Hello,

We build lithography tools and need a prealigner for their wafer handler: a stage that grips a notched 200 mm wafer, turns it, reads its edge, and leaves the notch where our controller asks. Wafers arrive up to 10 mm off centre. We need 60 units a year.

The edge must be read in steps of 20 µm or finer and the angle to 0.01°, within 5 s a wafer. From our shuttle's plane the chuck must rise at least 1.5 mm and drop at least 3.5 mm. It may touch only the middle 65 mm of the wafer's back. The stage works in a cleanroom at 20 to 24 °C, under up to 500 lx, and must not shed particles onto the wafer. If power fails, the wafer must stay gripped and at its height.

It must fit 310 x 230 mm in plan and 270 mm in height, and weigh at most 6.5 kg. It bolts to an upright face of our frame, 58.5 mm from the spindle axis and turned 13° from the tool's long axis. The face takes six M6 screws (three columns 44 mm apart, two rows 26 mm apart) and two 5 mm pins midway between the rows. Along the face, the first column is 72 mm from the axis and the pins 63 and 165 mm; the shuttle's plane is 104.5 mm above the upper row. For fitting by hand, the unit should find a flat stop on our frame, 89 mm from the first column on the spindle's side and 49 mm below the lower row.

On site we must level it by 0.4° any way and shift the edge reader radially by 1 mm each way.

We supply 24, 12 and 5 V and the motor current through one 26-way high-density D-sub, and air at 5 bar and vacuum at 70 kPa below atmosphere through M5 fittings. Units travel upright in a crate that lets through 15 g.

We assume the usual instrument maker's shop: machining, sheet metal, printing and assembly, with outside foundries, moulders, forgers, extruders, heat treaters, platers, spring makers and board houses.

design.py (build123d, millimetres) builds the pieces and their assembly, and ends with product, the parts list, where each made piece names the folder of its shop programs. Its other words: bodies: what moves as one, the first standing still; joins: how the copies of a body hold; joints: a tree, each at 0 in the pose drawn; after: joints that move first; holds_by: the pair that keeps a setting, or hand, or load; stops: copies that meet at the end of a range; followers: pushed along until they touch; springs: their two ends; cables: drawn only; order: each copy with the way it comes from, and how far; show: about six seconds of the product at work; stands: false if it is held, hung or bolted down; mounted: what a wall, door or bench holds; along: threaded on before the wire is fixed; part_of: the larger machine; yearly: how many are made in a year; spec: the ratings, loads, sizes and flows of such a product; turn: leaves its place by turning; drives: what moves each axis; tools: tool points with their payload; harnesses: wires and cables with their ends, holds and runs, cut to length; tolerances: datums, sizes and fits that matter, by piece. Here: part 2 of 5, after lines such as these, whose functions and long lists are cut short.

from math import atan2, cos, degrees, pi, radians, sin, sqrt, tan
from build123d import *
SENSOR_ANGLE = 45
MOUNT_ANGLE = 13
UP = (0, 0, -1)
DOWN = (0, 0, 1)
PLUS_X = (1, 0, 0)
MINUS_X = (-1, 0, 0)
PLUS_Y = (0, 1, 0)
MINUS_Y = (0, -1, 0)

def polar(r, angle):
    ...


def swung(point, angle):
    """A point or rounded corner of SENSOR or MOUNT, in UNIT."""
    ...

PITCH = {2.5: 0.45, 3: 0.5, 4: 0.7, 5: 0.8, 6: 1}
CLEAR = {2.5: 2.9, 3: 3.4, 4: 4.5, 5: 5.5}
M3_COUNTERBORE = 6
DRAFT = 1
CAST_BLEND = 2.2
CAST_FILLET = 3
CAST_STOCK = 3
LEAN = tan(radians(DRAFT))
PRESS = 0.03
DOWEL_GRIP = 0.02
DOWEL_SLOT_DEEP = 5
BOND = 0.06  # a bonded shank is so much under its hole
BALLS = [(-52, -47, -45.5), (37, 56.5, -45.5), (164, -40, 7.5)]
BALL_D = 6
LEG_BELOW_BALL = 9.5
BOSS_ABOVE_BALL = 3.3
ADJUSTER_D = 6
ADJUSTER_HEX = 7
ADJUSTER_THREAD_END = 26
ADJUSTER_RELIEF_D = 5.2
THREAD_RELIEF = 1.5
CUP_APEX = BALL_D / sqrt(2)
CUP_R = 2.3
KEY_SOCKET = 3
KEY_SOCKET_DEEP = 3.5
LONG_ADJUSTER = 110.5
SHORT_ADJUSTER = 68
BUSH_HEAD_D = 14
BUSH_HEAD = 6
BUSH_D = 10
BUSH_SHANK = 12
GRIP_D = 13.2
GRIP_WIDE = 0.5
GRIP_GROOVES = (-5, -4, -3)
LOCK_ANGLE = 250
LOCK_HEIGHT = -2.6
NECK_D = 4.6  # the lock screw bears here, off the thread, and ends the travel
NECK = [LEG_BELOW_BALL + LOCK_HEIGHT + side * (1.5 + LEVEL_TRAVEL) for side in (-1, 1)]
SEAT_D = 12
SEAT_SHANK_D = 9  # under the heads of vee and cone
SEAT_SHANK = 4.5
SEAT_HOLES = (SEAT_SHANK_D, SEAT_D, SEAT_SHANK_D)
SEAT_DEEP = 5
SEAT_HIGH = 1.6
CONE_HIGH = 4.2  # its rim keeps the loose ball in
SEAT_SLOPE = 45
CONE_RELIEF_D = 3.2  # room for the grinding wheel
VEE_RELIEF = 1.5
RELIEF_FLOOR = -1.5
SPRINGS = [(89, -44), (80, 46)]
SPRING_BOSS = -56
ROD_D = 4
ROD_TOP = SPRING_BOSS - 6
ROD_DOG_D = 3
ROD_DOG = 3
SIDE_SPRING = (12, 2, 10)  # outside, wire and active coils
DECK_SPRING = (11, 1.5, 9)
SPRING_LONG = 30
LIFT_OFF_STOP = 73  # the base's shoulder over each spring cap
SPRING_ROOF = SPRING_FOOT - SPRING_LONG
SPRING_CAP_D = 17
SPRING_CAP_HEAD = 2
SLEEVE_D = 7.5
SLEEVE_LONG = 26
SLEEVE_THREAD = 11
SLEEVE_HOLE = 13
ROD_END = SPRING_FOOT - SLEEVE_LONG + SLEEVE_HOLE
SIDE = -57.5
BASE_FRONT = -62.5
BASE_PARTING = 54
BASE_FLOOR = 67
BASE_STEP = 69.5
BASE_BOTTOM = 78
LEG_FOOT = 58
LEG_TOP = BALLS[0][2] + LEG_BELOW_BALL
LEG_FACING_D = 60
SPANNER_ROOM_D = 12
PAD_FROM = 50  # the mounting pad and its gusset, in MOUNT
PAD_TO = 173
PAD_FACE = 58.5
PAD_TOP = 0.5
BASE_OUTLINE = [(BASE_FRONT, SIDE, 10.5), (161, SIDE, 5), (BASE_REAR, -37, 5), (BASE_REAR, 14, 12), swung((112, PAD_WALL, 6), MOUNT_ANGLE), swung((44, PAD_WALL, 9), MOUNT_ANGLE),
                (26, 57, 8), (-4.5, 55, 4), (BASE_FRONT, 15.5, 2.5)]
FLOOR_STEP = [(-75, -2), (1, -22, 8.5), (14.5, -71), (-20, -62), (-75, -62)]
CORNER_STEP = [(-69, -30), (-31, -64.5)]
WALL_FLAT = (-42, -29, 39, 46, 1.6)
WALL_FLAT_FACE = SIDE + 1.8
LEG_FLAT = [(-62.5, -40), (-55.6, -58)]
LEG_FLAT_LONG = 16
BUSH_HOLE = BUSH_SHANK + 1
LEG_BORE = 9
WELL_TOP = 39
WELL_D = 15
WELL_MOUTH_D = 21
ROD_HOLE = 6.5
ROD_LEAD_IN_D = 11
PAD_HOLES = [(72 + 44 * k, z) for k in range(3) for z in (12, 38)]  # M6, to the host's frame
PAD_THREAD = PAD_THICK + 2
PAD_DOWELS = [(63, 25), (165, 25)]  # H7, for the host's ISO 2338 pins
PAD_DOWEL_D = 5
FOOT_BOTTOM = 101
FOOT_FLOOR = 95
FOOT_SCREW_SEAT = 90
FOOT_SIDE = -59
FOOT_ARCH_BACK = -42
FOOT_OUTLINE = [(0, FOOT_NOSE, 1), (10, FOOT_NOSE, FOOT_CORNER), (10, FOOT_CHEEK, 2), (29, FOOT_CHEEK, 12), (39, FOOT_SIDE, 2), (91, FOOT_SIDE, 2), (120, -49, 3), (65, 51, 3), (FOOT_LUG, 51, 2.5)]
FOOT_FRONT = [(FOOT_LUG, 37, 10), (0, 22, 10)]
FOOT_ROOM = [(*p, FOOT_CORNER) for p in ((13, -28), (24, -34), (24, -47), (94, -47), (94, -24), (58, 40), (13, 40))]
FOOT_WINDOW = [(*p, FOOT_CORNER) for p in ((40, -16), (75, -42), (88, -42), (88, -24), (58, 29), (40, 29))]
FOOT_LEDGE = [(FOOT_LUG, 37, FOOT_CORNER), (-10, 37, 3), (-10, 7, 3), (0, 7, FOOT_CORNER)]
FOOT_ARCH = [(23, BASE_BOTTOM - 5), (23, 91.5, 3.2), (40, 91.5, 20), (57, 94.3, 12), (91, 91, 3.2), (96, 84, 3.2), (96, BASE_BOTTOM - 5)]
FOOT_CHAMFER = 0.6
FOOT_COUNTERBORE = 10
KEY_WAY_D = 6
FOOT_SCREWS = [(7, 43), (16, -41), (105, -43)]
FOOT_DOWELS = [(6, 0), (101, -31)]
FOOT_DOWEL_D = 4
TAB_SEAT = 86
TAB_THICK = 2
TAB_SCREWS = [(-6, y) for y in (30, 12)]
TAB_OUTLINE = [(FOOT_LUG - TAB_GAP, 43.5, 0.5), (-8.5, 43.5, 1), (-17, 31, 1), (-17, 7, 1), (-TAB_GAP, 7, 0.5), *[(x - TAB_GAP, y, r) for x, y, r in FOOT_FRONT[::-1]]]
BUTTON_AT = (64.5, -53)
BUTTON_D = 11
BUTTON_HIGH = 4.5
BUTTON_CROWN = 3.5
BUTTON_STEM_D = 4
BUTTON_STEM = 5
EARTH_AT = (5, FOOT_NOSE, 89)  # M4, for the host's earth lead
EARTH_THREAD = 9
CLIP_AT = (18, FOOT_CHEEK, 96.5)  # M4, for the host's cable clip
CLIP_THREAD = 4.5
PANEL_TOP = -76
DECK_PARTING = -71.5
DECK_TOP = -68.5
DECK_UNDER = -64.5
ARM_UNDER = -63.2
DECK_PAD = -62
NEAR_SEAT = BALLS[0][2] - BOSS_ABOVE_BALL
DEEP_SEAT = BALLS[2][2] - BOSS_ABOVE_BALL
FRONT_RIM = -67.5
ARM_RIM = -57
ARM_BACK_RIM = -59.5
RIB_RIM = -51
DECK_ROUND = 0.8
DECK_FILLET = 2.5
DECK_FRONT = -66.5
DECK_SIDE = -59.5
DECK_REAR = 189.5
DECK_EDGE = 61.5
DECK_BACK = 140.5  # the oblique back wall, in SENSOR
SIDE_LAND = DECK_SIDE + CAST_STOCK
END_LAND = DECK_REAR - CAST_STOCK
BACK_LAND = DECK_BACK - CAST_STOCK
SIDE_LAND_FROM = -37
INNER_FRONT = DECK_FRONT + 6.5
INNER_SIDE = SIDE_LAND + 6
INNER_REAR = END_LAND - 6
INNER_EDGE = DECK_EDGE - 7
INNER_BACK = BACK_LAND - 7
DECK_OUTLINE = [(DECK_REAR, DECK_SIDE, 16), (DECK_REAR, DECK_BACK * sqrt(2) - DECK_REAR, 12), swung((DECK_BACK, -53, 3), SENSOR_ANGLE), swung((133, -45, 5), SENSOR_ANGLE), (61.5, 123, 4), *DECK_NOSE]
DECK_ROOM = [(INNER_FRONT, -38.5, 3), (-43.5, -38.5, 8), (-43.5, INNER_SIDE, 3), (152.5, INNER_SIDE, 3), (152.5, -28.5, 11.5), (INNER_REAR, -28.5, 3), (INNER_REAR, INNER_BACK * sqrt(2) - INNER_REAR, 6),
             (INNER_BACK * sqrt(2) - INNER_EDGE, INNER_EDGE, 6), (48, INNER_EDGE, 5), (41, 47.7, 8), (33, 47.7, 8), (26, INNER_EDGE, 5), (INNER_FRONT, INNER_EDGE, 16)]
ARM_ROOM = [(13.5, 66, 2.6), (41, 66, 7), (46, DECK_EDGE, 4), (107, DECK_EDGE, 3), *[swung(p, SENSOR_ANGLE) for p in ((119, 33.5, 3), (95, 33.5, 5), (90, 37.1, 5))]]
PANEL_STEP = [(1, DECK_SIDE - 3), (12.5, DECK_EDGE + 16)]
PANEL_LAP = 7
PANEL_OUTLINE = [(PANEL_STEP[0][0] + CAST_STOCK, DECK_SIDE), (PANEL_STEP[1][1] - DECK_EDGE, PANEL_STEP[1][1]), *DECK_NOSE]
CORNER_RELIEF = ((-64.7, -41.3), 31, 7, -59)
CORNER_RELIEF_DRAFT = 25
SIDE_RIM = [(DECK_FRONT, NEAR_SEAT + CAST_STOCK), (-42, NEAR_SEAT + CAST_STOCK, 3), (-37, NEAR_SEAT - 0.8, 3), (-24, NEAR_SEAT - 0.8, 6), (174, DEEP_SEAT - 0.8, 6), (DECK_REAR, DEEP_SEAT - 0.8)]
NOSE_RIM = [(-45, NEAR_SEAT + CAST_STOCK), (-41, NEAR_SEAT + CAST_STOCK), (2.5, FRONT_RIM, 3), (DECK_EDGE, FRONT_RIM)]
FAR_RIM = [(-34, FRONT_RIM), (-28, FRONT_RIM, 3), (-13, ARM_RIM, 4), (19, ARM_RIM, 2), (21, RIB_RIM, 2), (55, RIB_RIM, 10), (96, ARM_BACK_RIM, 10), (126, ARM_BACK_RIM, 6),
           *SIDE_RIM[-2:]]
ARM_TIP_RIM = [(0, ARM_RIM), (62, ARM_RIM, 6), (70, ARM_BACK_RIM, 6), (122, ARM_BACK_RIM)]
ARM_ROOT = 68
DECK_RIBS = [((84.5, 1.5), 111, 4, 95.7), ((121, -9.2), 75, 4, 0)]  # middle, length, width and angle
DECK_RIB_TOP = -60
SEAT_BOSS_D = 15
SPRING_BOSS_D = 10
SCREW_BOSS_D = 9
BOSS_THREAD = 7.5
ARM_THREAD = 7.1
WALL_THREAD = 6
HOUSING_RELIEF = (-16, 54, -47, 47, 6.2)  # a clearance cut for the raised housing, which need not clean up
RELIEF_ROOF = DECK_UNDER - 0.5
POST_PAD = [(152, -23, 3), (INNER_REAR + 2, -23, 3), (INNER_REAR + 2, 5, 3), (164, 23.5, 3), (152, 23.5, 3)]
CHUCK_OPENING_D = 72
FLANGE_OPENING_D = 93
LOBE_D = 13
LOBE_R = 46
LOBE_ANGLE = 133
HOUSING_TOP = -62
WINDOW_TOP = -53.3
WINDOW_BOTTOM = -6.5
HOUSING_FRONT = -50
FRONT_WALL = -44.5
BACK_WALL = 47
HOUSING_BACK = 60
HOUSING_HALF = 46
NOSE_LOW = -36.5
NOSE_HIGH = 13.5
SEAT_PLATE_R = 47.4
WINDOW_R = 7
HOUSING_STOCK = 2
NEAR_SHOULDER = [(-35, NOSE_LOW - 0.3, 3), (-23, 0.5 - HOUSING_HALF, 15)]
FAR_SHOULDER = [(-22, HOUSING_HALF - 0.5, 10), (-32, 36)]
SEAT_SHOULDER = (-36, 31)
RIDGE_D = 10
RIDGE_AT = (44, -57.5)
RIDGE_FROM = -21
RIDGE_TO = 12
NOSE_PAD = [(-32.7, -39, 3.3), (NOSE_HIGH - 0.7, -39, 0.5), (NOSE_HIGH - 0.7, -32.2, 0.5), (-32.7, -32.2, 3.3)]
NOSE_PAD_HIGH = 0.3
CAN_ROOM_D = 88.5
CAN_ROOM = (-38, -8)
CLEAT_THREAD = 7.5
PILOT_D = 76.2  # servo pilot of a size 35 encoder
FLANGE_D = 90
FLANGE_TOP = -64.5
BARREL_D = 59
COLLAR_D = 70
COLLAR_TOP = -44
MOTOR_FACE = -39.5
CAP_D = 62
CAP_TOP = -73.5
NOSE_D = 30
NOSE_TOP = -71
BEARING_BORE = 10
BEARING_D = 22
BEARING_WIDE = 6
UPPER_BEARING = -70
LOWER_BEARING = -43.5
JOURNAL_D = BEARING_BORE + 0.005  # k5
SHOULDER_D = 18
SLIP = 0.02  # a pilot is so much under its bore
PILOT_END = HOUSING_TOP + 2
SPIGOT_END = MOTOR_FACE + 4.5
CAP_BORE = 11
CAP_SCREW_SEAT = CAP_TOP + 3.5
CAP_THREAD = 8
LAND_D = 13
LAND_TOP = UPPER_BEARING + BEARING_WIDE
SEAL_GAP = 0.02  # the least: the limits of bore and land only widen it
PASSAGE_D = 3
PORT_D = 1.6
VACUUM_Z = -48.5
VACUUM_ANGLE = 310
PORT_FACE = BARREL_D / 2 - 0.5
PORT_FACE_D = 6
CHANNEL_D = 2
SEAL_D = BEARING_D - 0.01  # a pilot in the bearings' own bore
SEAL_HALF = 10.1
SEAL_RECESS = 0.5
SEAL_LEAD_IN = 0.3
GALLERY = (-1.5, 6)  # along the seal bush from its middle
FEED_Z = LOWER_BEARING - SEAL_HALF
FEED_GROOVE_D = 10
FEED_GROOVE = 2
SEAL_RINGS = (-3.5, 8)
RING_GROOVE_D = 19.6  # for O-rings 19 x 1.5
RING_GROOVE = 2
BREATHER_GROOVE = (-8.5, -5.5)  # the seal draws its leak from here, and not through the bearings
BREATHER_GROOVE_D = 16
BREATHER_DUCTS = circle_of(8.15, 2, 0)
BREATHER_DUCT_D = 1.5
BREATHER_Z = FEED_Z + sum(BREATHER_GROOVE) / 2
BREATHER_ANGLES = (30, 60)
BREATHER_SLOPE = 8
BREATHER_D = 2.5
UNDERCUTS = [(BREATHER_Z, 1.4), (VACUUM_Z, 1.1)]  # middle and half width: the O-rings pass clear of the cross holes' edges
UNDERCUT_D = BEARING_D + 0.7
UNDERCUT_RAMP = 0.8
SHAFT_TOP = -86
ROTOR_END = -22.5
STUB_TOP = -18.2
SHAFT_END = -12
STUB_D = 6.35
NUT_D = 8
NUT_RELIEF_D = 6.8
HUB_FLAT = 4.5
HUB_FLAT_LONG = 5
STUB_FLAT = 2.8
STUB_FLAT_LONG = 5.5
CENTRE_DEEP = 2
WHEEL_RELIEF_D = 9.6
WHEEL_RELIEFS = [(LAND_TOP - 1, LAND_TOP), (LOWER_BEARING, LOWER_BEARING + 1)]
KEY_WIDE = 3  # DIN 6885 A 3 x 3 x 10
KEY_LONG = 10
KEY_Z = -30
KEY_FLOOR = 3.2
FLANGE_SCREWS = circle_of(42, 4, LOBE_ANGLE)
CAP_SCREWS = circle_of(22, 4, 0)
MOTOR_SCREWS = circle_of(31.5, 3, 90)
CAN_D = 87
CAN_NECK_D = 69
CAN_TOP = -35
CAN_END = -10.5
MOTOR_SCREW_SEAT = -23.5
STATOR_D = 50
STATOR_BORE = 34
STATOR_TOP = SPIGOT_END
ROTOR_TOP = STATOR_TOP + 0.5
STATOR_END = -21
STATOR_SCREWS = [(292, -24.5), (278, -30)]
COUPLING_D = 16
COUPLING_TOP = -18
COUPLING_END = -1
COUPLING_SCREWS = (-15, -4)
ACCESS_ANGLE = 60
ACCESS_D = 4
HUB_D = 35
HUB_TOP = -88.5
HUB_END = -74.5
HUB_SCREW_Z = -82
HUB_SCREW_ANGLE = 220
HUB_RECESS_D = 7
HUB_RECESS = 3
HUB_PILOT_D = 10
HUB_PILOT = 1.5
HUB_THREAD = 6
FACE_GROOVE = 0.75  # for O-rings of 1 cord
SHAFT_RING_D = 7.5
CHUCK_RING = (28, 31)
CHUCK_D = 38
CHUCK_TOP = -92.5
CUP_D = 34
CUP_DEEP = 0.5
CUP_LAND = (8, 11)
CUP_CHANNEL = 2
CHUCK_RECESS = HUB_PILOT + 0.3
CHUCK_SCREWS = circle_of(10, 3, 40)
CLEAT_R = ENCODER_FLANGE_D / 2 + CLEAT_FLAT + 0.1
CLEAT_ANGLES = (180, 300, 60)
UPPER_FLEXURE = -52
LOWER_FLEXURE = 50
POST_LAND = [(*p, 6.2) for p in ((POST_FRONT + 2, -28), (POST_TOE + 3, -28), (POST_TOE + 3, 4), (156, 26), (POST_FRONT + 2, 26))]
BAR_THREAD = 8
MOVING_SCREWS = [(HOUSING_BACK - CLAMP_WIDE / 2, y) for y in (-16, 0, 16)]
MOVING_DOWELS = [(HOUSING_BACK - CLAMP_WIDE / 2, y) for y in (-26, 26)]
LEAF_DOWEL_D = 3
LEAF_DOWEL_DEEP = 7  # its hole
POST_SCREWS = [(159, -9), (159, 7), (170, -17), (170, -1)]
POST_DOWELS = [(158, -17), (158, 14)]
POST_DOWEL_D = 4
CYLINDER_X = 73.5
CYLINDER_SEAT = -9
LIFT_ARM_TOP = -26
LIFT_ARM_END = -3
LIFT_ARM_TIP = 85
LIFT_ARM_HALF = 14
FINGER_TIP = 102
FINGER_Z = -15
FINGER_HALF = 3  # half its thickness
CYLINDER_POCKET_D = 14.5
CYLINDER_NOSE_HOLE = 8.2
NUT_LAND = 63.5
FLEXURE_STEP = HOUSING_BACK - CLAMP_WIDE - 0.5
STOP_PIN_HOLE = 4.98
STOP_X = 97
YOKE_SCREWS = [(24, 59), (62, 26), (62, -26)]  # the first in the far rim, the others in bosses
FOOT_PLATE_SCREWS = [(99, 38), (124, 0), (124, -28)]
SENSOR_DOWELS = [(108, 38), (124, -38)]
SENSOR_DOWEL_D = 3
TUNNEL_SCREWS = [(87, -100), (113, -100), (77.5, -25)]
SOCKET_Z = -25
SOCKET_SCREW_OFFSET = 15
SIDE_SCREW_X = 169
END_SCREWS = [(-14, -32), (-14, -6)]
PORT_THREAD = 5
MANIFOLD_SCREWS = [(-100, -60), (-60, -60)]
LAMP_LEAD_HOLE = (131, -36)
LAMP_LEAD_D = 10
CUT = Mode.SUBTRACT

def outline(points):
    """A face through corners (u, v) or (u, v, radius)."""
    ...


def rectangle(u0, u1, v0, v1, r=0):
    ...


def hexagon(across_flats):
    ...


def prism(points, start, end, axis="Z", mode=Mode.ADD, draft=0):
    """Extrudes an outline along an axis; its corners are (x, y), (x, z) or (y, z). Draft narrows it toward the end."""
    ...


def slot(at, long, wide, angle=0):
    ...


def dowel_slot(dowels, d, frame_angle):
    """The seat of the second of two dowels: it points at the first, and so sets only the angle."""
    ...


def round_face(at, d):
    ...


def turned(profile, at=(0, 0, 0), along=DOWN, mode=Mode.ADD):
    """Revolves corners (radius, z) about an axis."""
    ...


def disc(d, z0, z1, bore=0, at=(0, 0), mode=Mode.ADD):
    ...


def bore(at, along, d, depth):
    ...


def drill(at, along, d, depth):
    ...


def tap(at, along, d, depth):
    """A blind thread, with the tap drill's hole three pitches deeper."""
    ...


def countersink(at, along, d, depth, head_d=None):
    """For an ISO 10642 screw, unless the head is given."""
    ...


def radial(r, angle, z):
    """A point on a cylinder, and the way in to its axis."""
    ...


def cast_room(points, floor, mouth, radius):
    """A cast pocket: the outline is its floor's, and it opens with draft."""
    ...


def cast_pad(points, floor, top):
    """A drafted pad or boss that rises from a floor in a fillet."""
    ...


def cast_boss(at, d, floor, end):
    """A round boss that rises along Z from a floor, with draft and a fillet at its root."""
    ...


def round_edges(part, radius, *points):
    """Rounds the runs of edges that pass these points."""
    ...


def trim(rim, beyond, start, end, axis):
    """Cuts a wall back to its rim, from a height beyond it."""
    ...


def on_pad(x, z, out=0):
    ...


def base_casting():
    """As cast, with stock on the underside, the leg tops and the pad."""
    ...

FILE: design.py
def make_base():
    with BuildPart() as part:
        add(base_casting())
        prism(BASE_OUTLINE, BASE_BOTTOM, BASE_BOTTOM + CAST_STOCK, mode=CUT)
        prism(FLOOR_STEP, BASE_STEP, BASE_BOTTOM, mode=CUT)
        prism([*CORNER_STEP, (CORNER_STEP[0][0], CORNER_STEP[1][1])], LEG_FOOT, BASE_BOTTOM, mode=CUT)
        disc(SPANNER_ROOM_D, LEG_FOOT, BASE_BOTTOM, at=BALLS[0][:2], mode=CUT)
        prism([swung(p, MOUNT_ANGLE) for p in rectangle(PAD_FROM - 1, PAD_TO + 1, PAD_FACE, PAD_FACE + CAST_STOCK + 1)], PAD_TOP - 1, BASE_PARTING + 1, mode=CUT)
        for p in PAD_HOLES:
            tap(on_pad(*p), swung(MINUS_Y, MOUNT_ANGLE), 6, PAD_THREAD)
        for p in PAD_DOWELS:
            drill(on_pad(*p), swung(MINUS_Y, MOUNT_ANGLE), PAD_DOWEL_D, PAD_THREAD)
        # Datum flats on the side wall and the near leg
        prism(rectangle(*WALL_FLAT), SIDE - 1, WALL_FLAT_FACE, "Y", CUT)
        prism([*LEG_FLAT, (BASE_FRONT - 5, SIDE)], LEG_TOP - CAST_STOCK, LEG_TOP + LEG_FLAT_LONG, mode=CUT)
        for x, y, z in BALLS:
            mouth = (x, y, z + LEG_BELOW_BALL)
            bore(mouth, UP, LEG_FACING_D, CAST_STOCK + 1)
            bore(mouth, DOWN, LEG_BORE, BASE_BOTTOM - z)
            drill(mouth, DOWN, BUSH_D, BUSH_HOLE)
        for p in SPRINGS:
            for d, z in ((WELL_MOUTH_D, LIFT_OFF_STOP), (WELL_D, SPRING_ROOF), (ROD_HOLE, WELL_TOP)):
                disc(d, z, BASE_BOTTOM, at=p, mode=CUT)
            turned([(0, 0), (ROD_LEAD_IN_D / 2, 0), (0, ROD_LEAD_IN_D / 2)], (*p, WELL_TOP), mode=CUT)
        for p in FOOT_SCREWS:
            bore((*swung(p, MOUNT_ANGLE), BASE_BOTTOM), UP, 5, BASE_BOTTOM - BASE_FLOOR + 2)
        bore((*swung(FOOT_DOWELS[0], MOUNT_ANGLE), BASE_BOTTOM), UP, FOOT_DOWEL_D, BASE_BOTTOM - BASE_FLOOR)
        prism(dowel_slot(FOOT_DOWELS, FOOT_DOWEL_D, MOUNT_ANGLE), BASE_BOTTOM, BASE_BOTTOM - DOWEL_SLOT_DEEP, mode=CUT)
    return part.part


def make_foot_bracket():
    high = FOOT_BOTTOM - BASE_BOTTOM
    with BuildPart() as part:
        prism(FOOT_OUTLINE + FOOT_FRONT, BASE_BOTTOM, FOOT_BOTTOM)
        chamfer(part.faces().sort_by(Axis.Z)[-1].edges(), FOOT_CHAMFER)
        prism(FOOT_OUTLINE + FOOT_LEDGE, BASE_BOTTOM, TAB_SEAT)
        prism(FOOT_ROOM, BASE_BOTTOM, FOOT_FLOOR, mode=CUT)
        prism(FOOT_WINDOW, FOOT_FLOOR, FOOT_BOTTOM, mode=CUT)
        prism(FOOT_ARCH, FOOT_SIDE, FOOT_ARCH_BACK, "Y", CUT)
        for p in FOOT_SCREWS:
            bore((*p, BASE_BOTTOM), DOWN, CLEAR[5], high)
            bore((*p, FOOT_SCREW_SEAT), DOWN, FOOT_COUNTERBORE, FOOT_BOTTOM - FOOT_SCREW_SEAT)
        for p in FOOT_DOWELS:
            bore((*p, BASE_BOTTOM), DOWN, FOOT_DOWEL_D - DOWEL_GRIP, high)
        for p in TAB_SCREWS:
            bore((*p, TAB_SEAT), UP, 3, TAB_SEAT - BASE_BOTTOM)
        bore((*swung(BALLS[1][:2], -MOUNT_ANGLE), BASE_BOTTOM), DOWN, KEY_WAY_D, high)  # key way to the adjuster
        bore((*BUTTON_AT, FOOT_BOTTOM), UP, BUTTON_STEM_D, high)
        bore(EARTH_AT, MINUS_Y, FOOT_COUNTERBORE - 0.5, EARTH_AT[1] - FOOT_SIDE)
        tap(EARTH_AT, PLUS_Y, 4, EARTH_THREAD)
        tap(CLIP_AT, PLUS_Y, 4, CLIP_THREAD)
    return part.part


def make_locating_tab():
    with BuildPart() as part:
        prism(TAB_OUTLINE, TAB_SEAT, TAB_SEAT + TAB_THICK)
        for p in TAB_SCREWS:
            bore((*p, TAB_SEAT), DOWN, CLEAR[3], TAB_THICK)
    return part.part


def make_rest_button():
    r = (BUTTON_STEM_D + PRESS) / 2
    with BuildPart() as part:
        turned([(0, -BUTTON_STEM), (r - 0.3, -BUTTON_STEM), (r, 0.7 - BUTTON_STEM), (r, 0), (BUTTON_D / 2, 0), (BUTTON_D / 2, BUTTON_HIGH, BUTTON_CROWN), (0, BUTTON_HIGH)])
    return part.part


def make_adjuster_bush():
    r, shank, hole = BUSH_HEAD_D / 2, (BUSH_D - BOND) / 2, ADJUSTER_D / 2
    with BuildPart() as part:
        turned([(hole, -BUSH_HEAD), (r - 0.6, -BUSH_HEAD), (r, 0.6 - BUSH_HEAD), (r, 0), (shank, 0), (shank, BUSH_SHANK - 0.7), (shank - 0.7, BUSH_SHANK), (hole, BUSH_SHANK)])
        for z in GRIP_GROOVES:
            disc(BUSH_HEAD_D + 1, z, z + GRIP_WIDE, GRIP_D, mode=CUT)
        bore(*radial(r, LOCK_ANGLE, LOCK_HEIGHT), 3, r)
    return part.part


def key_socket(z):
    prism(hexagon(KEY_SOCKET), z, z - KEY_SOCKET_DEEP, mode=CUT)
    drill((0, 0, z), UP, KEY_SOCKET + 0.1, KEY_SOCKET_DEEP + 1)


def adjuster(length):
    """M6 x 0.5, from 7 mm hexagon bar; the origin is the centre of the ball that sits in its cupped tip."""
    r, tip, relief, shoulder = ADJUSTER_D / 2, CUP_APEX - CUP_R, ADJUSTER_RELIEF_D / 2, ADJUSTER_THREAD_END + THREAD_RELIEF
    with BuildPart() as part:
        turned([(0, CUP_APEX), (CUP_R, tip), (2.55, tip), (2.55, 3), (r, 3.5), (r, ADJUSTER_THREAD_END), (relief, ADJUSTER_THREAD_END), (relief, shoulder), (0, shoulder)])
        disc(ADJUSTER_D + 1, *NECK, NECK_D, mode=CUT)
        prism(hexagon(ADJUSTER_HEX), shoulder, length)
        key_socket(length)
    return part.part


def make_long_adjuster():
    return adjuster(LONG_ADJUSTER)


def make_short_adjuster():
    return adjuster(SHORT_ADJUSTER)


def seat_blank(high):
    """The head bears on the deck's boss."""
    r, shank = SEAT_D / 2, (SEAT_SHANK_D - BOND) / 2
    turned([(0, -SEAT_SHANK), (shank - 0.3, -SEAT_SHANK), (shank, 0.8 - SEAT_SHANK), (shank, 0), (r, 0), (r, high - 0.2), (r - 0.2, high), (0, high)])


SEAT_APEX = BOSS_ABOVE_BALL - BALL_D / 2 / cos(radians(SEAT_SLOPE))
SEAT_FLANK = (SEAT_D / 2, SEAT_APEX + SEAT_D / 2 * tan(radians(SEAT_SLOPE)))


def make_cone_seat():
    with BuildPart() as part:
        seat_blank(CONE_HIGH)
        turned([(0, SEAT_APEX), SEAT_FLANK, (0, SEAT_FLANK[1])], mode=CUT)
        drill((0, 0, CONE_HIGH), UP, CONE_RELIEF_D, CONE_HIGH - RELIEF_FLOOR)
    return part.part


def make_vee_seat():
    with BuildPart() as part:
        seat_blank(SEAT_HIGH)
        prism([(0, SEAT_APEX), SEAT_FLANK, (-SEAT_FLANK[0], SEAT_FLANK[1])], -SEAT_D, SEAT_D, "X", CUT)
        prism(slot((0, 0), -2 * RELIEF_FLOOR, VEE_RELIEF, 90), -SEAT_D, SEAT_D, "X", CUT)
    return part.part


def make_flat_seat():
    r, high = (SEAT_D - BOND) / 2, BOSS_ABOVE_BALL - BALL_D / 2
    with BuildPart() as part:
        turned([(0, -SEAT_DEEP), (r - 0.3, -SEAT_DEEP), (r, 0.8 - SEAT_DEEP), (r, high - 0.2), (r - 0.2, high), (0, high)])
    return part.part


def make_spring_rod():
    """M4 at both ends: it hangs from the deck, and its dog point is the dead stop of a spring's cap."""
    r, dog, shoulder = ROD_D / 2, ROD_DOG_D / 2, ROD_END - ROD_DOG
    with BuildPart() as part:
        turned([(0, ROD_TOP), (r - 0.5, ROD_TOP), (r, ROD_TOP + 0.5), (r, shoulder), (dog, shoulder + r - dog), (dog, ROD_END - 0.2), (dog - 0.2, ROD_END), (0, ROD_END)])
    return part.part


def make_spring_cap():
    """A sleeve nut that reaches up through its spring, and so starts on the rod while the spring is slack.
    It tightens on the rod's end and stays clear of the base: only the spring loads the balls."""
    r, sleeve = SPRING_CAP_D / 2, SLEEVE_D / 2
    with BuildPart() as part:
        turned([(0, -SLEEVE_LONG), (sleeve - 0.5, -SLEEVE_LONG), (sleeve, 0.5 - SLEEVE_LONG), (sleeve, 0), (r, 0), (r, SPRING_CAP_HEAD - 0.3), (r - 0.3, SPRING_CAP_HEAD), (0, SPRING_CAP_HEAD)])
        bore((0, 0, -SLEEVE_LONG), DOWN, ROD_D - PITCH[ROD_D], SLEEVE_HOLE)
        bore((0, 0, -SLEEVE_LONG), DOWN, ROD_D, SLEEVE_THREAD)
        key_socket(SPRING_CAP_HEAD)
    return part.part


def coil_spring(d, wire, long):
    with BuildPart() as part:
        disc(d, 0, long, d - 2 * wire)
    return part.part


def make_side_spring():
    return coil_spring(*SIDE_SPRING[:2], SPRING_LONG)


def make_deck_spring():
    return coil_spring(*DECK_SPRING[:2], SPRING_LONG)


# ---------------------------------------------------------------- deck
def deck_casting():
    """As cast, with stock on the top, the three long walls, the bosses and the post's pad."""
    beyond, middle = DEEP_SEAT + CAST_STOCK, SPRINGS[0][0]
    with BuildSketch() as plate:
        add(outline(DECK_ROOM))
        offset(amount=1)
        add(outline([*[(x - PANEL_LAP, y) for x, y in PANEL_STEP], (DECK_FRONT, DECK_EDGE), (DECK_FRONT, DECK_SIDE)]), mode=CUT)
    with BuildPart() as part:
        prism(PANEL_OUTLINE, DECK_PARTING, PANEL_TOP, draft=DRAFT)
        fillet(part.faces().sort_by(Axis.Z)[0].edges(), DECK_ROUND)
        prism(DECK_OUTLINE, DECK_PARTING, beyond, draft=DRAFT)
        round_edges(part, CAST_BLEND, (PANEL_STEP[1][0], 0, DECK_PARTING))
        add(cast_room(DECK_ROOM, DECK_PARTING, beyond, DECK_FILLET), mode=CUT)
        add(cast_room(ARM_ROOM, ARM_UNDER, NEAR_SEAT, CAST_BLEND), mode=CUT)
        trim(SIDE_RIM, beyond, DECK_SIDE, -10, "Y")
        trim(NOSE_RIM, beyond, DECK_FRONT, FAR_RIM[0][0], "X")
        trim(FAR_RIM, beyond, -10, ARM_ROOT, "Y")
        trim(ARM_TIP_RIM, beyond, ARM_ROOT, 2 * ARM_ROOT, "Y")
        round_edges(part, CAST_FILLET, (BALLS[0][0], *NOSE_RIM[1]))
        round_edges(part, DECK_ROUND, (DECK_FRONT, 20, FRONT_RIM), (INNER_FRONT, 20, FRONT_RIM), (FAR_RIM[5][0], DECK_EDGE, RIB_RIM))
        # The top plate behind the raised panel, with its ribs and bosses
        prism(plate.face(), DECK_PARTING, DECK_UNDER)
        round_edges(part, DECK_FILLET, (middle, INNER_SIDE, DECK_UNDER))
        round_edges(part, CAST_BLEND, (0, 0, DECK_PARTING))
        for rib in DECK_RIBS:
            add(cast_pad(slot(*rib), DECK_UNDER, DECK_RIB_TOP))
        with BuildPart():  # the post's pad, coved toward the walls
            add(cast_pad(POST_PAD, DECK_UNDER, DECK_PAD + CAST_STOCK + CAST_BLEND))
            add(cast_room(DECK_ROOM, DECK_PAD + CAST_STOCK, NEAR_SEAT, DECK_FILLET).moved(Pos(0.5, 0)), mode=CUT)
        for (x, y), wall in zip(SPRINGS, (INNER_SIDE, INNER_EDGE)):
            add(cast_pad(slot((x, (y + wall) / 2), abs(wall - y) + SPRING_BOSS_D, SPRING_BOSS_D, 90), DECK_UNDER, SPRING_BOSS - 1))
            prism(round_face((x, y), SPRING_BOSS_D - 2), SPRING_BOSS - 1, SPRING_BOSS + CAST_STOCK, draft=DRAFT)
        for p in TUNNEL_SCREWS:
            cast_boss(swung(p, SENSOR_ANGLE), SCREW_BOSS_D, DECK_UNDER, DECK_PAD)
        for p in YOKE_SCREWS[1:]:
            cast_boss(p, SCREW_BOSS_D, DECK_UNDER, DECK_PAD)
        for x, y, z in BALLS[1:]:
            prism(round_face((x, y), SEAT_BOSS_D), z - BOSS_ABOVE_BALL - 2 * CAST_STOCK, z - BOSS_ABOVE_BALL + CAST_STOCK, draft=DRAFT)
        round_edges(part, CAST_BLEND, (BALLS[2][0], BALLS[2][1] - SEAT_BOSS_D / 2, DEEP_SEAT - CAST_STOCK))
        prism(round_face((0, 0), FLANGE_OPENING_D), DECK_PAD, DECK_PARTING, mode=CUT, draft=2 * DRAFT)
        prism(round_face((0, 0), CHUCK_OPENING_D), PANEL_TOP, DECK_PARTING, mode=CUT, draft=2 * DRAFT)
        prism(slot(polar(LOBE_R - LOBE_D / 2, LOBE_ANGLE), 2 * LOBE_D, LOBE_D, LOBE_ANGLE), PANEL_TOP, DECK_PARTING, mode=CUT, draft=2 * DRAFT)
        prism(slot(*CORNER_RELIEF), PANEL_TOP, DECK_PARTING, mode=CUT, draft=CORNER_RELIEF_DRAFT)
    return part.part


def make_deck():
    with BuildPart() as part:
        add(deck_casting())
        # Machined lands
        prism([*PANEL_STEP, (PANEL_STEP[1][0], DECK_REAR), (DECK_REAR, DECK_REAR), (DECK_REAR, PANEL_STEP[0][1])], DECK_TOP, PANEL_TOP, mode=CUT)
        for land in (rectangle(SIDE_LAND_FROM, DECK_REAR, DECK_SIDE - 1, SIDE_LAND), rectangle(END_LAND, DECK_REAR + 1, DECK_SIDE, DECK_EDGE),
                     [swung(p, SENSOR_ANGLE) for p in rectangle(BACK_LAND, DECK_BACK + 1, -DECK_REAR, 0)]):
            prism(land, PANEL_TOP, DEEP_SEAT + 1, mode=CUT)
        prism(rectangle(DECK_FRONT, SIDE_RIM[3][0], DECK_SIDE, 0), NEAR_SEAT, DEEP_SEAT, mode=CUT)
        prism(POST_LAND, DECK_PAD, DECK_PAD + CAST_STOCK, mode=CUT)
        prism(rectangle(*HOUSING_RELIEF), RELIEF_ROOF, DECK_PAD, mode=CUT)
        for (x, y, z), hole in zip(BALLS, SEAT_HOLES):
            bore((x, y, z - BOSS_ABOVE_BALL), DOWN, SEAT_BOSS_D + 1, CAST_STOCK)
            bore((x, y, z - BOSS_ABOVE_BALL), UP, hole, SEAT_DEEP)
        for p in SPRINGS:
            bore((*p, SPRING_BOSS), DOWN, SPRING_BOSS_D + 1, CAST_STOCK)
            tap((*p, SPRING_BOSS), UP, ROD_D, BOSS_THREAD)
        bore((*LAMP_LEAD_HOLE, DECK_TOP), DOWN, LAMP_LEAD_D, DECK_UNDER - DECK_TOP)
        bore((STOP_X, 0, DECK_TOP), DOWN, KEY_WAY_D, DECK_UNDER - DECK_TOP)  # key way to the upper stop
        tap((*YOKE_SCREWS[0], DECK_TOP), DOWN, 4, BOSS_THREAD)
        for p in YOKE_SCREWS[1:]:
            bore((*p, DECK_TOP), DOWN, 4, DECK_PAD - DECK_TOP)
        for p in POST_SCREWS:
            bore((*p, DECK_TOP), DOWN, 4, DECK_PAD - DECK_TOP)
        for p in POST_DOWELS:
            bore((*p, DECK_TOP), DOWN, POST_DOWEL_D, DECK_PAD - DECK_TOP)
        for p in TUNNEL_SCREWS:
            bore((*swung(p, SENSOR_ANGLE), DECK_TOP), DOWN, 3, DECK_RIB_TOP - DECK_TOP)
        tap((*swung(FOOT_PLATE_SCREWS[0], SENSOR_ANGLE), DECK_TOP), DOWN, 4, ARM_THREAD)
        for p in FOOT_PLATE_SCREWS[1:]:
            bore((*swung(p, SENSOR_ANGLE), DECK_TOP), DOWN, 4, ARM_BACK_RIM - DECK_TOP)
        bore((*swung(SENSOR_DOWELS[0], SENSOR_ANGLE), DECK_TOP), DOWN, SENSOR_DOWEL_D, ARM_RIM - DECK_TOP)
        prism(dowel_slot(SENSOR_DOWELS, SENSOR_DOWEL_D, SENSOR_ANGLE), DECK_TOP, DECK_TOP + DOWEL_SLOT_DEEP, mode=CUT)
        for side in (1, -1):
            tap((SIDE_SCREW_X, SIDE_LAND, SOCKET_Z + side * SOCKET_SCREW_OFFSET), PLUS_Y, 3, WALL_THREAD)
        for p in END_SCREWS:
            bore((END_LAND, *p), MINUS_X, 3, END_LAND - INNER_REAR)
        for p in MANIFOLD_SCREWS:
            bore(swung((BACK_LAND, *p), SENSOR_ANGLE), swung(MINUS_X, SENSOR_ANGLE), 3, BACK_LAND - INNER_BACK + 2)
    return part.part


# ---------------------------------------------------------------- spindle
def housing_casting():
    """As cast: parted along the spindle's axis and drawn along X, with stock on both ends, the bores and the lift's lands."""
    top, seat, tail, far = HOUSING_TOP - HOUSING_STOCK, HOUSING_STOCK, LOWER_FLEXURE + HOUSING_STOCK, HOUSING_BACK * LEAN
    nose = [(HOUSING_FRONT, NOSE_HIGH, 1), (HOUSING_FRONT, NOSE_LOW, 1)]
    back = [(0, -HOUSING_HALF), (HOUSING_BACK, far - HOUSING_HALF, 1), (HOUSING_BACK, HOUSING_HALF - far, 1), (0, HOUSING_HALF)]
    with BuildPart() as part:
        prism([*nose, *NEAR_SHOULDER, *back, *FAR_SHOULDER], top - far, WINDOW_TOP + 2 * WINDOW_R)
        prism([*nose, (0, NOSE_LOW - 1), *back, SEAT_SHOULDER], WINDOW_TOP + 2 * WINDOW_R, tail + far)
        disc(2 * SEAT_PLATE_R, WINDOW_BOTTOM - WINDOW_R, seat + far)
        turned([(0, RIDGE_FROM), (RIDGE_D / 2 - 0.5, RIDGE_FROM, 1), (RIDGE_D / 2, 0), (RIDGE_D / 2 - 0.3, RIDGE_TO, 1), (0, RIDGE_TO)], (0, *RIDGE_AT), PLUS_X)
        prism([(-HOUSING_BACK, top), (0, top - far), (HOUSING_BACK, top), (HOUSING_BACK, tail), (BACK_WALL + 1, tail + 0.3), (BACK_WALL + 1, seat, 1), (0, seat + far), (-HOUSING_BACK, seat)],
              -60, 60, "Y", Mode.INTERSECT)
        for side in (1, -1):
            prism(rectangle(FRONT_WALL - 0.8, BACK_WALL + 0.3, WINDOW_TOP - 0.4, WINDOW_BOTTOM + 0.4, WINDOW_R), side * 50, 0, "Y", CUT, DRAFT)
        disc(PILOT_D - 2 * CAST_STOCK, top - far, seat + far, mode=CUT)
        prism(NOSE_PAD, HOUSING_FRONT, HOUSING_FRONT - NOSE_PAD_HIGH, "X", draft=45)
        # Arm for the cylinder; the stop finger is milled from its end
        prism(rectangle(-LIFT_ARM_HALF, LIFT_ARM_HALF, LIFT_ARM_TOP, LIFT_ARM_END + CAST_STOCK, 3), HOUSING_BACK, FINGER_TIP + HOUSING_STOCK, "X", draft=DRAFT)
        fillet(part.faces().filter_by(Axis.X).filter_by_position(Axis.X, HOUSING_BACK - 0.1, HOUSING_BACK + 0.1)[0].inner_wires()[0].edges(), CAST_FILLET)
    return part.part

def flexure_holes(screws, dowels):
    """Threads and dowel holes in the lands of both flexures."""
    for z, along in ((UPPER_FLEXURE, DOWN), (LOWER_FLEXURE, UP)):
        for p in screws:
            tap((*p, z), along, 3, BAR_THREAD)
        for p in dowels:
            drill((*p, z), along, LEAF_DOWEL_D - DOWEL_GRIP, LEAF_DOWEL_DEEP)


def make_spindle_housing():
    with BuildPart() as part:
        add(housing_casting())
        # The flange's seat and the upper flexure's land; the encoder's seat; the lower land; the nut's land; the finger
        prism([(-60, HOUSING_TOP), (FLEXURE_STEP, HOUSING_TOP), (FLEXURE_STEP, UPPER_FLEXURE), (70, UPPER_FLEXURE), (70, -70), (-60, -70)], -60, 60, "Y", CUT)
        prism(rectangle(-60, BACK_WALL, -60, 60), 0, 5, mode=CUT)
        prism(rectangle(BACK_WALL, HOUSING_BACK, -60, 60), LOWER_FLEXURE, LOWER_FLEXURE + 5, mode=CUT)
        prism(rectangle(NUT_LAND, FINGER_TIP, -60, 60), LIFT_ARM_END, 5, mode=CUT)
        prism(rectangle(FINGER_TIP, FINGER_TIP + 5, -60, 60), LIFT_ARM_TOP, 0, mode=CUT)
        for span in ((LIFT_ARM_TOP, FINGER_Z - FINGER_HALF), (FINGER_Z + FINGER_HALF, 0)):
            prism(rectangle(LIFT_ARM_TIP, FINGER_TIP, -60, 60), *span, mode=CUT)
        disc(PILOT_D, HOUSING_TOP, 0, mode=CUT)
        disc(CAN_ROOM_D, *CAN_ROOM, mode=CUT)
        disc(CYLINDER_POCKET_D, LIFT_ARM_TOP, CYLINDER_SEAT, at=(CYLINDER_X, 0), mode=CUT)
        disc(CYLINDER_NOSE_HOLE, CYLINDER_SEAT, LIFT_ARM_END, at=(CYLINDER_X, 0), mode=CUT)
        disc(STOP_PIN_HOLE, LIFT_ARM_TOP, 0, at=(STOP_X, 0), mode=CUT)
        for p in FLANGE_SCREWS:
            bore((*p, HOUSING_TOP), DOWN, 3, WINDOW_TOP - HOUSING_TOP + 1)
        for angle in CLEAT_ANGLES:
            tap((*polar(CLEAT_R, angle), 0), UP, 2.5, CLEAT_THREAD)
        flexure_holes(MOVING_SCREWS, MOVING_DOWELS)
    return part.part


def undercut(z, half):
    """Corners (radius, z) of a ramped recess in the bearings' bore."""
    return [(BEARING_D / 2, z - half - UNDERCUT_RAMP), (UNDERCUT_D / 2, z - half), (UNDERCUT_D / 2, z + half), (BEARING_D / 2, z + half + UNDERCUT_RAMP)]


def breather(angle):
    """The mouth of a breather hole in the barrel, and its way in and up to the seal bush's groove."""
    run, rise = polar(1, BREATHER_SLOPE)
    return (*polar(BARREL_D / 2, angle), BREATHER_Z + (BARREL_D - UNDERCUT_D) / 2 * rise / run), (*polar(-run, angle), -rise)


def make_bearing_cartridge():
    nose, pilot, spigot = ((d - SLIP) / 2 for d in (NOSE_D, PILOT_D, STATOR_D))
    floor = LOWER_BEARING + BEARING_WIDE
    with BuildPart() as part:
        turned([(BEARING_D / 2, NOSE_TOP + 0.9), (BEARING_D / 2 + 0.4, NOSE_TOP), (nose - 0.5, NOSE_TOP), (nose, NOSE_TOP + 0.5), (nose, FLANGE_TOP),
                (FLANGE_D / 2 - 0.3, FLANGE_TOP), (FLANGE_D / 2, FLANGE_TOP + 0.3), (FLANGE_D / 2, HOUSING_TOP), (pilot, HOUSING_TOP), (pilot, PILOT_END - 0.4), (pilot - 0.4, PILOT_END),
                (BARREL_D / 2, PILOT_END), (BARREL_D / 2, COLLAR_TOP), (COLLAR_D / 2, COLLAR_TOP), (COLLAR_D / 2, MOTOR_FACE - 0.3), (COLLAR_D / 2 - 0.3, MOTOR_FACE),
                (spigot, MOTOR_FACE), (spigot, SPIGOT_END - 0.5), (spigot - 0.5, SPIGOT_END), (SHOULDER_D / 2, SPIGOT_END), (SHOULDER_D / 2, floor), (BEARING_D / 2, floor)])
        bore(*radial(BARREL_D / 2, VACUUM_ANGLE, VACUUM_Z), PORT_FACE_D, BARREL_D / 2 - PORT_FACE)
        tap(*radial(PORT_FACE, VACUUM_ANGLE, VACUUM_Z), 3, PORT_THREAD)
        bore(*radial(PORT_FACE, VACUUM_ANGLE, VACUUM_Z), CHANNEL_D, PORT_FACE)
        for mouth, along in map(breather, BREATHER_ANGLES):
            bore(Vector(mouth) - along, along, BREATHER_D, BARREL_D / 2)
        for recess in UNDERCUTS:
            turned(undercut(*recess), mode=CUT)
        for p in FLANGE_SCREWS:
            bore((*p, FLANGE_TOP), DOWN, CLEAR[3], HOUSING_TOP - FLANGE_TOP)
        for p in CAP_SCREWS:
            tap((*p, FLANGE_TOP), DOWN, 3, CAP_THREAD)
        for p in MOTOR_SCREWS:
            bore((*p, MOTOR_FACE), UP, 3, MOTOR_FACE - COLLAR_TOP)
    return part.part


def make_bearing_cap():
    r, nose, floor = CAP_D / 2, NOSE_D / 2, NOSE_TOP - 0.2
    with BuildPart() as part:
        turned([(CAP_BORE / 2, CAP_TOP), (r - 0.2, CAP_TOP), (r, CAP_TOP + 0.2), (r, FLANGE_TOP), (nose + 0.4, FLANGE_TOP), (nose, FLANGE_TOP - 0.4), (nose, floor), (CAP_BORE / 2, floor)])
        for p in CAP_SCREWS:
            bore((*p, CAP_TOP), DOWN, CLEAR[3], FLANGE_TOP - CAP_TOP)
            bore((*p, CAP_TOP), DOWN, M3_COUNTERBORE, CAP_SCREW_SEAT - CAP_TOP)
    return part.part


def make_wave_spring():
    """Drawn 0.2 into the cap, against which it preloads the bearings."""
    t = 0.3
    rise = UPPER_BEARING - NOSE_TOP + 0.4 - t
    wave = [(x, rise * high) for x, high in ((-11, 1), (-8, 1), (-1.5, 0), (1.5, 0), (8, 1), (11, 1))]
    with BuildPart() as part:
        prism(wave + [(x, z + t) for x, z in wave[::-1]], -11, 11, "Y")
        disc(BEARING_D - 0.4, 0, rise + t, 17, mode=Mode.INTERSECT)
    return part.part


def make_seal_bush():
    """Centred by the bearings' bore. The gallery between its two O-rings feeds the shaft's groove, and the narrow gaps on both sides of that are the rotary vacuum seal.
    Two ducts bring room air from the breather groove to both ends."""
    with BuildPart() as part:
        disc(SEAL_D, -SEAL_HALF, SEAL_HALF, LAND_D)
        chamfer(part.edges().filter_by(GeomType.CIRCLE).group_by(SortBy.RADIUS)[-1], 0.3)
        for side in (1, -1):
            disc(SHOULDER_D, side * SEAL_HALF, side * (SEAL_HALF - SEAL_RECESS), mode=CUT)
        chamfer(part.edges().filter_by(GeomType.CIRCLE).group_by(SortBy.RADIUS)[0].sort_by(Axis.Z)[-1], SEAL_LEAD_IN)
        for z in SEAL_RINGS:
            disc(BEARING_D, z - RING_GROOVE / 2, z + RING_GROOVE / 2, RING_GROOVE_D, mode=CUT)
        disc(BEARING_D, *GALLERY, RING_GROOVE_D, mode=CUT)
        disc(BEARING_D, *BREATHER_GROOVE, BREATHER_GROOVE_D, mode=CUT)
        for p in BREATHER_DUCTS:
            disc(BREATHER_DUCT_D, -SEAL_HALF, SEAL_HALF, at=p, mode=CUT)
        bore(*radial(BEARING_D / 2, VACUUM_ANGLE, 0), PORT_D, BEARING_D)
    return part.part


def make_shaft():
    r, land, stub, tip = JOURNAL_D / 2, LAND_D / 2 - SEAL_GAP, (STUB_D - SLIP) / 2, (BEARING_BORE - SLIP) / 2
    upper, lower, relief = UPPER_BEARING - 0.5, LOWER_BEARING + BEARING_WIDE - 0.2, ROTOR_END - THREAD_RELIEF
    with BuildPart() as part:
        turned([(0, SHAFT_TOP), (tip - 0.4, SHAFT_TOP), (tip, SHAFT_TOP + 0.4), (tip, upper), (r, upper), (r, LAND_TOP), (land, LAND_TOP), (land, LOWER_BEARING), (r, LOWER_BEARING),
                (r, lower), (tip, lower), (tip, relief), (NUT_RELIEF_D / 2, relief), (NUT_RELIEF_D / 2, ROTOR_END), (NUT_D / 2, ROTOR_END), (NUT_D / 2, STUB_TOP - 0.5),
                (NUT_D / 2 - 0.5, STUB_TOP), (stub, STUB_TOP), (stub, SHAFT_END - 0.4), (stub - 0.4, SHAFT_END), (0, SHAFT_END)])
        for span in WHEEL_RELIEFS:
            disc(LAND_D, *span, WHEEL_RELIEF_D, mode=CUT)
        disc(LAND_D, FEED_Z - FEED_GROOVE / 2, FEED_Z + FEED_GROOVE / 2, FEED_GROOVE_D, mode=CUT)
        drill((0, 0, SHAFT_TOP), DOWN, PASSAGE_D, FEED_Z + FEED_GROOVE / 2 - SHAFT_TOP)
        turned([(0, -CENTRE_DEEP), (CENTRE_DEEP * tan(radians(30)), 0), (0, 0)], (0, 0, SHAFT_END), mode=CUT)
        bore(*radial(LAND_D / 2, VACUUM_ANGLE, FEED_Z), PORT_D, LAND_D)
        prism(slot((0, KEY_Z), KEY_LONG, KEY_WIDE, 90), KEY_FLOOR, LAND_D, "X", CUT)
        prism([swung(p, HUB_SCREW_ANGLE) for p in rectangle(HUB_FLAT, land, -r, r)], HUB_SCREW_Z - HUB_FLAT_LONG / 2, HUB_SCREW_Z + HUB_FLAT_LONG / 2, mode=CUT)
        prism([swung(p, ACCESS_ANGLE) for p in rectangle(STUB_FLAT, land, -r, r)], SHAFT_END - STUB_FLAT_LONG, SHAFT_END, mode=CUT)
    return part.part


def make_chuck_hub():
    r, hole, pilot, top = HUB_D / 2, BEARING_BORE / 2, (HUB_PILOT_D - SLIP) / 2, HUB_TOP - HUB_PILOT
    with BuildPart() as part:
        turned([(PASSAGE_D / 2, top), (pilot - 0.3, top), (pilot, top + 0.3), (pilot, HUB_TOP), (r, HUB_TOP), (r, HUB_END - 0.5), (r - 0.5, HUB_END), (hole + 0.4, HUB_END),
                (hole, HUB_END - 0.4), (hole, SHAFT_TOP), (SHAFT_RING_D / 2, SHAFT_TOP), (SHAFT_RING_D / 2, SHAFT_TOP - FACE_GROOVE), (PASSAGE_D / 2, SHAFT_TOP - FACE_GROOVE)])
        bore(*radial(r, HUB_SCREW_ANGLE, HUB_SCREW_Z), 4, r)
        bore(*radial(r, HUB_SCREW_ANGLE, HUB_SCREW_Z), HUB_RECESS_D, HUB_RECESS)
        for p in CHUCK_SCREWS:
            tap((*p, HUB_TOP), DOWN, 3, HUB_THREAD)
    return part.part


def make_chuck():
    """A shallow cup: the rim and an inner land carry the wafer."""
    r, floor = CHUCK_D / 2, CHUCK_TOP + CUP_DEEP
    with BuildPart() as part:
        turned([(PASSAGE_D / 2, floor), (CUP_D / 2, floor), (CUP_D / 2, CHUCK_TOP), (r, CHUCK_TOP), (r, CHUCK_TOP + 1.5), (HUB_D / 2, HUB_TOP), (PASSAGE_D / 2, HUB_TOP)])
        disc(CUP_LAND[1], CHUCK_TOP, floor, CUP_LAND[0])
        prism(rectangle(-CUP_LAND[0], CUP_LAND[0], -CUP_CHANNEL / 2, CUP_CHANNEL / 2), CHUCK_TOP, floor, mode=CUT)
        bore((0, 0, HUB_TOP), UP, HUB_PILOT_D, CHUCK_RECESS)
        disc(CHUCK_RING[1], HUB_TOP - FACE_GROOVE, HUB_TOP, CHUCK_RING[0], mode=CUT)
        for p in CHUCK_SCREWS:
            countersink((*p, floor), DOWN, 3, HUB_TOP - floor)
    return part.part


def make_motor_can():
    """Bored through: it guides the stator over the rotor, up to the cartridge's spigot."""
    r, neck = CAN_D / 2, CAN_NECK_D / 2
    with BuildPart() as part:
        turned([(STATOR_D / 2, MOTOR_FACE + 0.5), (STATOR_D / 2 + 0.5, MOTOR_FACE), (neck - 0.4, MOTOR_FACE), (neck, MOTOR_FACE + 0.4), (neck, CAN_TOP), (r - 0.4, CAN_TOP), (r, CAN_TOP + 0.4),
                (r, CAN_END - 0.4), (r - 0.4, CAN_END), (STATOR_D / 2 + 0.5, CAN_END), (STATOR_D / 2, CAN_END - 0.5)])
        for p in MOTOR_SCREWS:
            bore((*p, CAN_END), UP, CLEAR[3], CAN_END - MOTOR_FACE)
            bore((*p, CAN_END), UP, M3_COUNTERBORE, CAN_END - MOTOR_SCREW_SEAT)
        for angle, z in STATOR_SCREWS:
            bore(*radial(r, angle, z), 5, r)
        bore(*radial(r, ACCESS_ANGLE, COUPLING_SCREWS[0]), ACCESS_D, r)  # for the coupling's key
    return part.part


def make_motor_stator():
    """Magnet ring with its brush ring; four brushes bear on the rotor's end."""
    with BuildPart() as part:
        disc(STATOR_D - 0.04, STATOR_TOP, STATOR_END, STATOR_BORE)
        disc(44, STATOR_END, STATOR_END + 3, 26)
        with Locations((0, 0, STATOR_END)), PolarLocations(14.5, 4, 45):
            Box(2, 2, STATOR_END - ROTOR_END, align=(Align.CENTER, Align.CENTER, Align.MAX))
    return part.part


def make_motor_rotor():
    """Wound and potted in 25 slots, with a face commutator. The keyway runs out open through the collar."""
    with BuildPart() as part:
        disc(LAND_D, LOWER_BEARING + BEARING_WIDE, ROTOR_END, BEARING_BORE)
        prism(rectangle(0, LAND_D, -KEY_WIDE / 2, KEY_WIDE / 2), LOWER_BEARING, ROTOR_TOP, mode=CUT)
        disc(STATOR_BORE - 0.6, ROTOR_TOP, ROTOR_END, LAND_D)
        prism(rectangle(0, KEY_FLOOR + KEY_WIDE + 0.1, -KEY_WIDE / 2, KEY_WIDE / 2), LOWER_BEARING, ROTOR_END, mode=CUT)
        disc(25, ROTOR_END - 0.5, ROTOR_END, 16, mode=CUT)
        with Locations((0, 0, ROTOR_END)), PolarLocations(STATOR_BORE / 2, 25):
            Box(2, 1, 2 * (ROTOR_END - STATOR_TOP), mode=CUT)
            Box(10, 0.4, 0.8, mode=CUT)
    return part.part


def make_key():
    with BuildPart() as part:
        prism(slot((0, KEY_Z), KEY_LONG, KEY_WIDE, 90), KEY_FLOOR, KEY_FLOOR + KEY_WIDE, "X")
    return part.part


def make_coupling():
    r, first = COUPLING_D / 2, COUPLING_TOP + 5.5
    folds = [(r - (0.5 if k % 2 else 2.5), first + 0.6 * k) for k in range(11)]
    with BuildPart() as part:
        turned([(STUB_D / 2, COUPLING_TOP), (r, COUPLING_TOP), (r, first), *folds, (r, folds[-1][1]), (r, COUPLING_END), (STUB_D / 2, COUPLING_END)])
        for z in COUPLING_SCREWS:
            bore(*radial(r, ACCESS_ANGLE, z), 3, r)
    return part.part
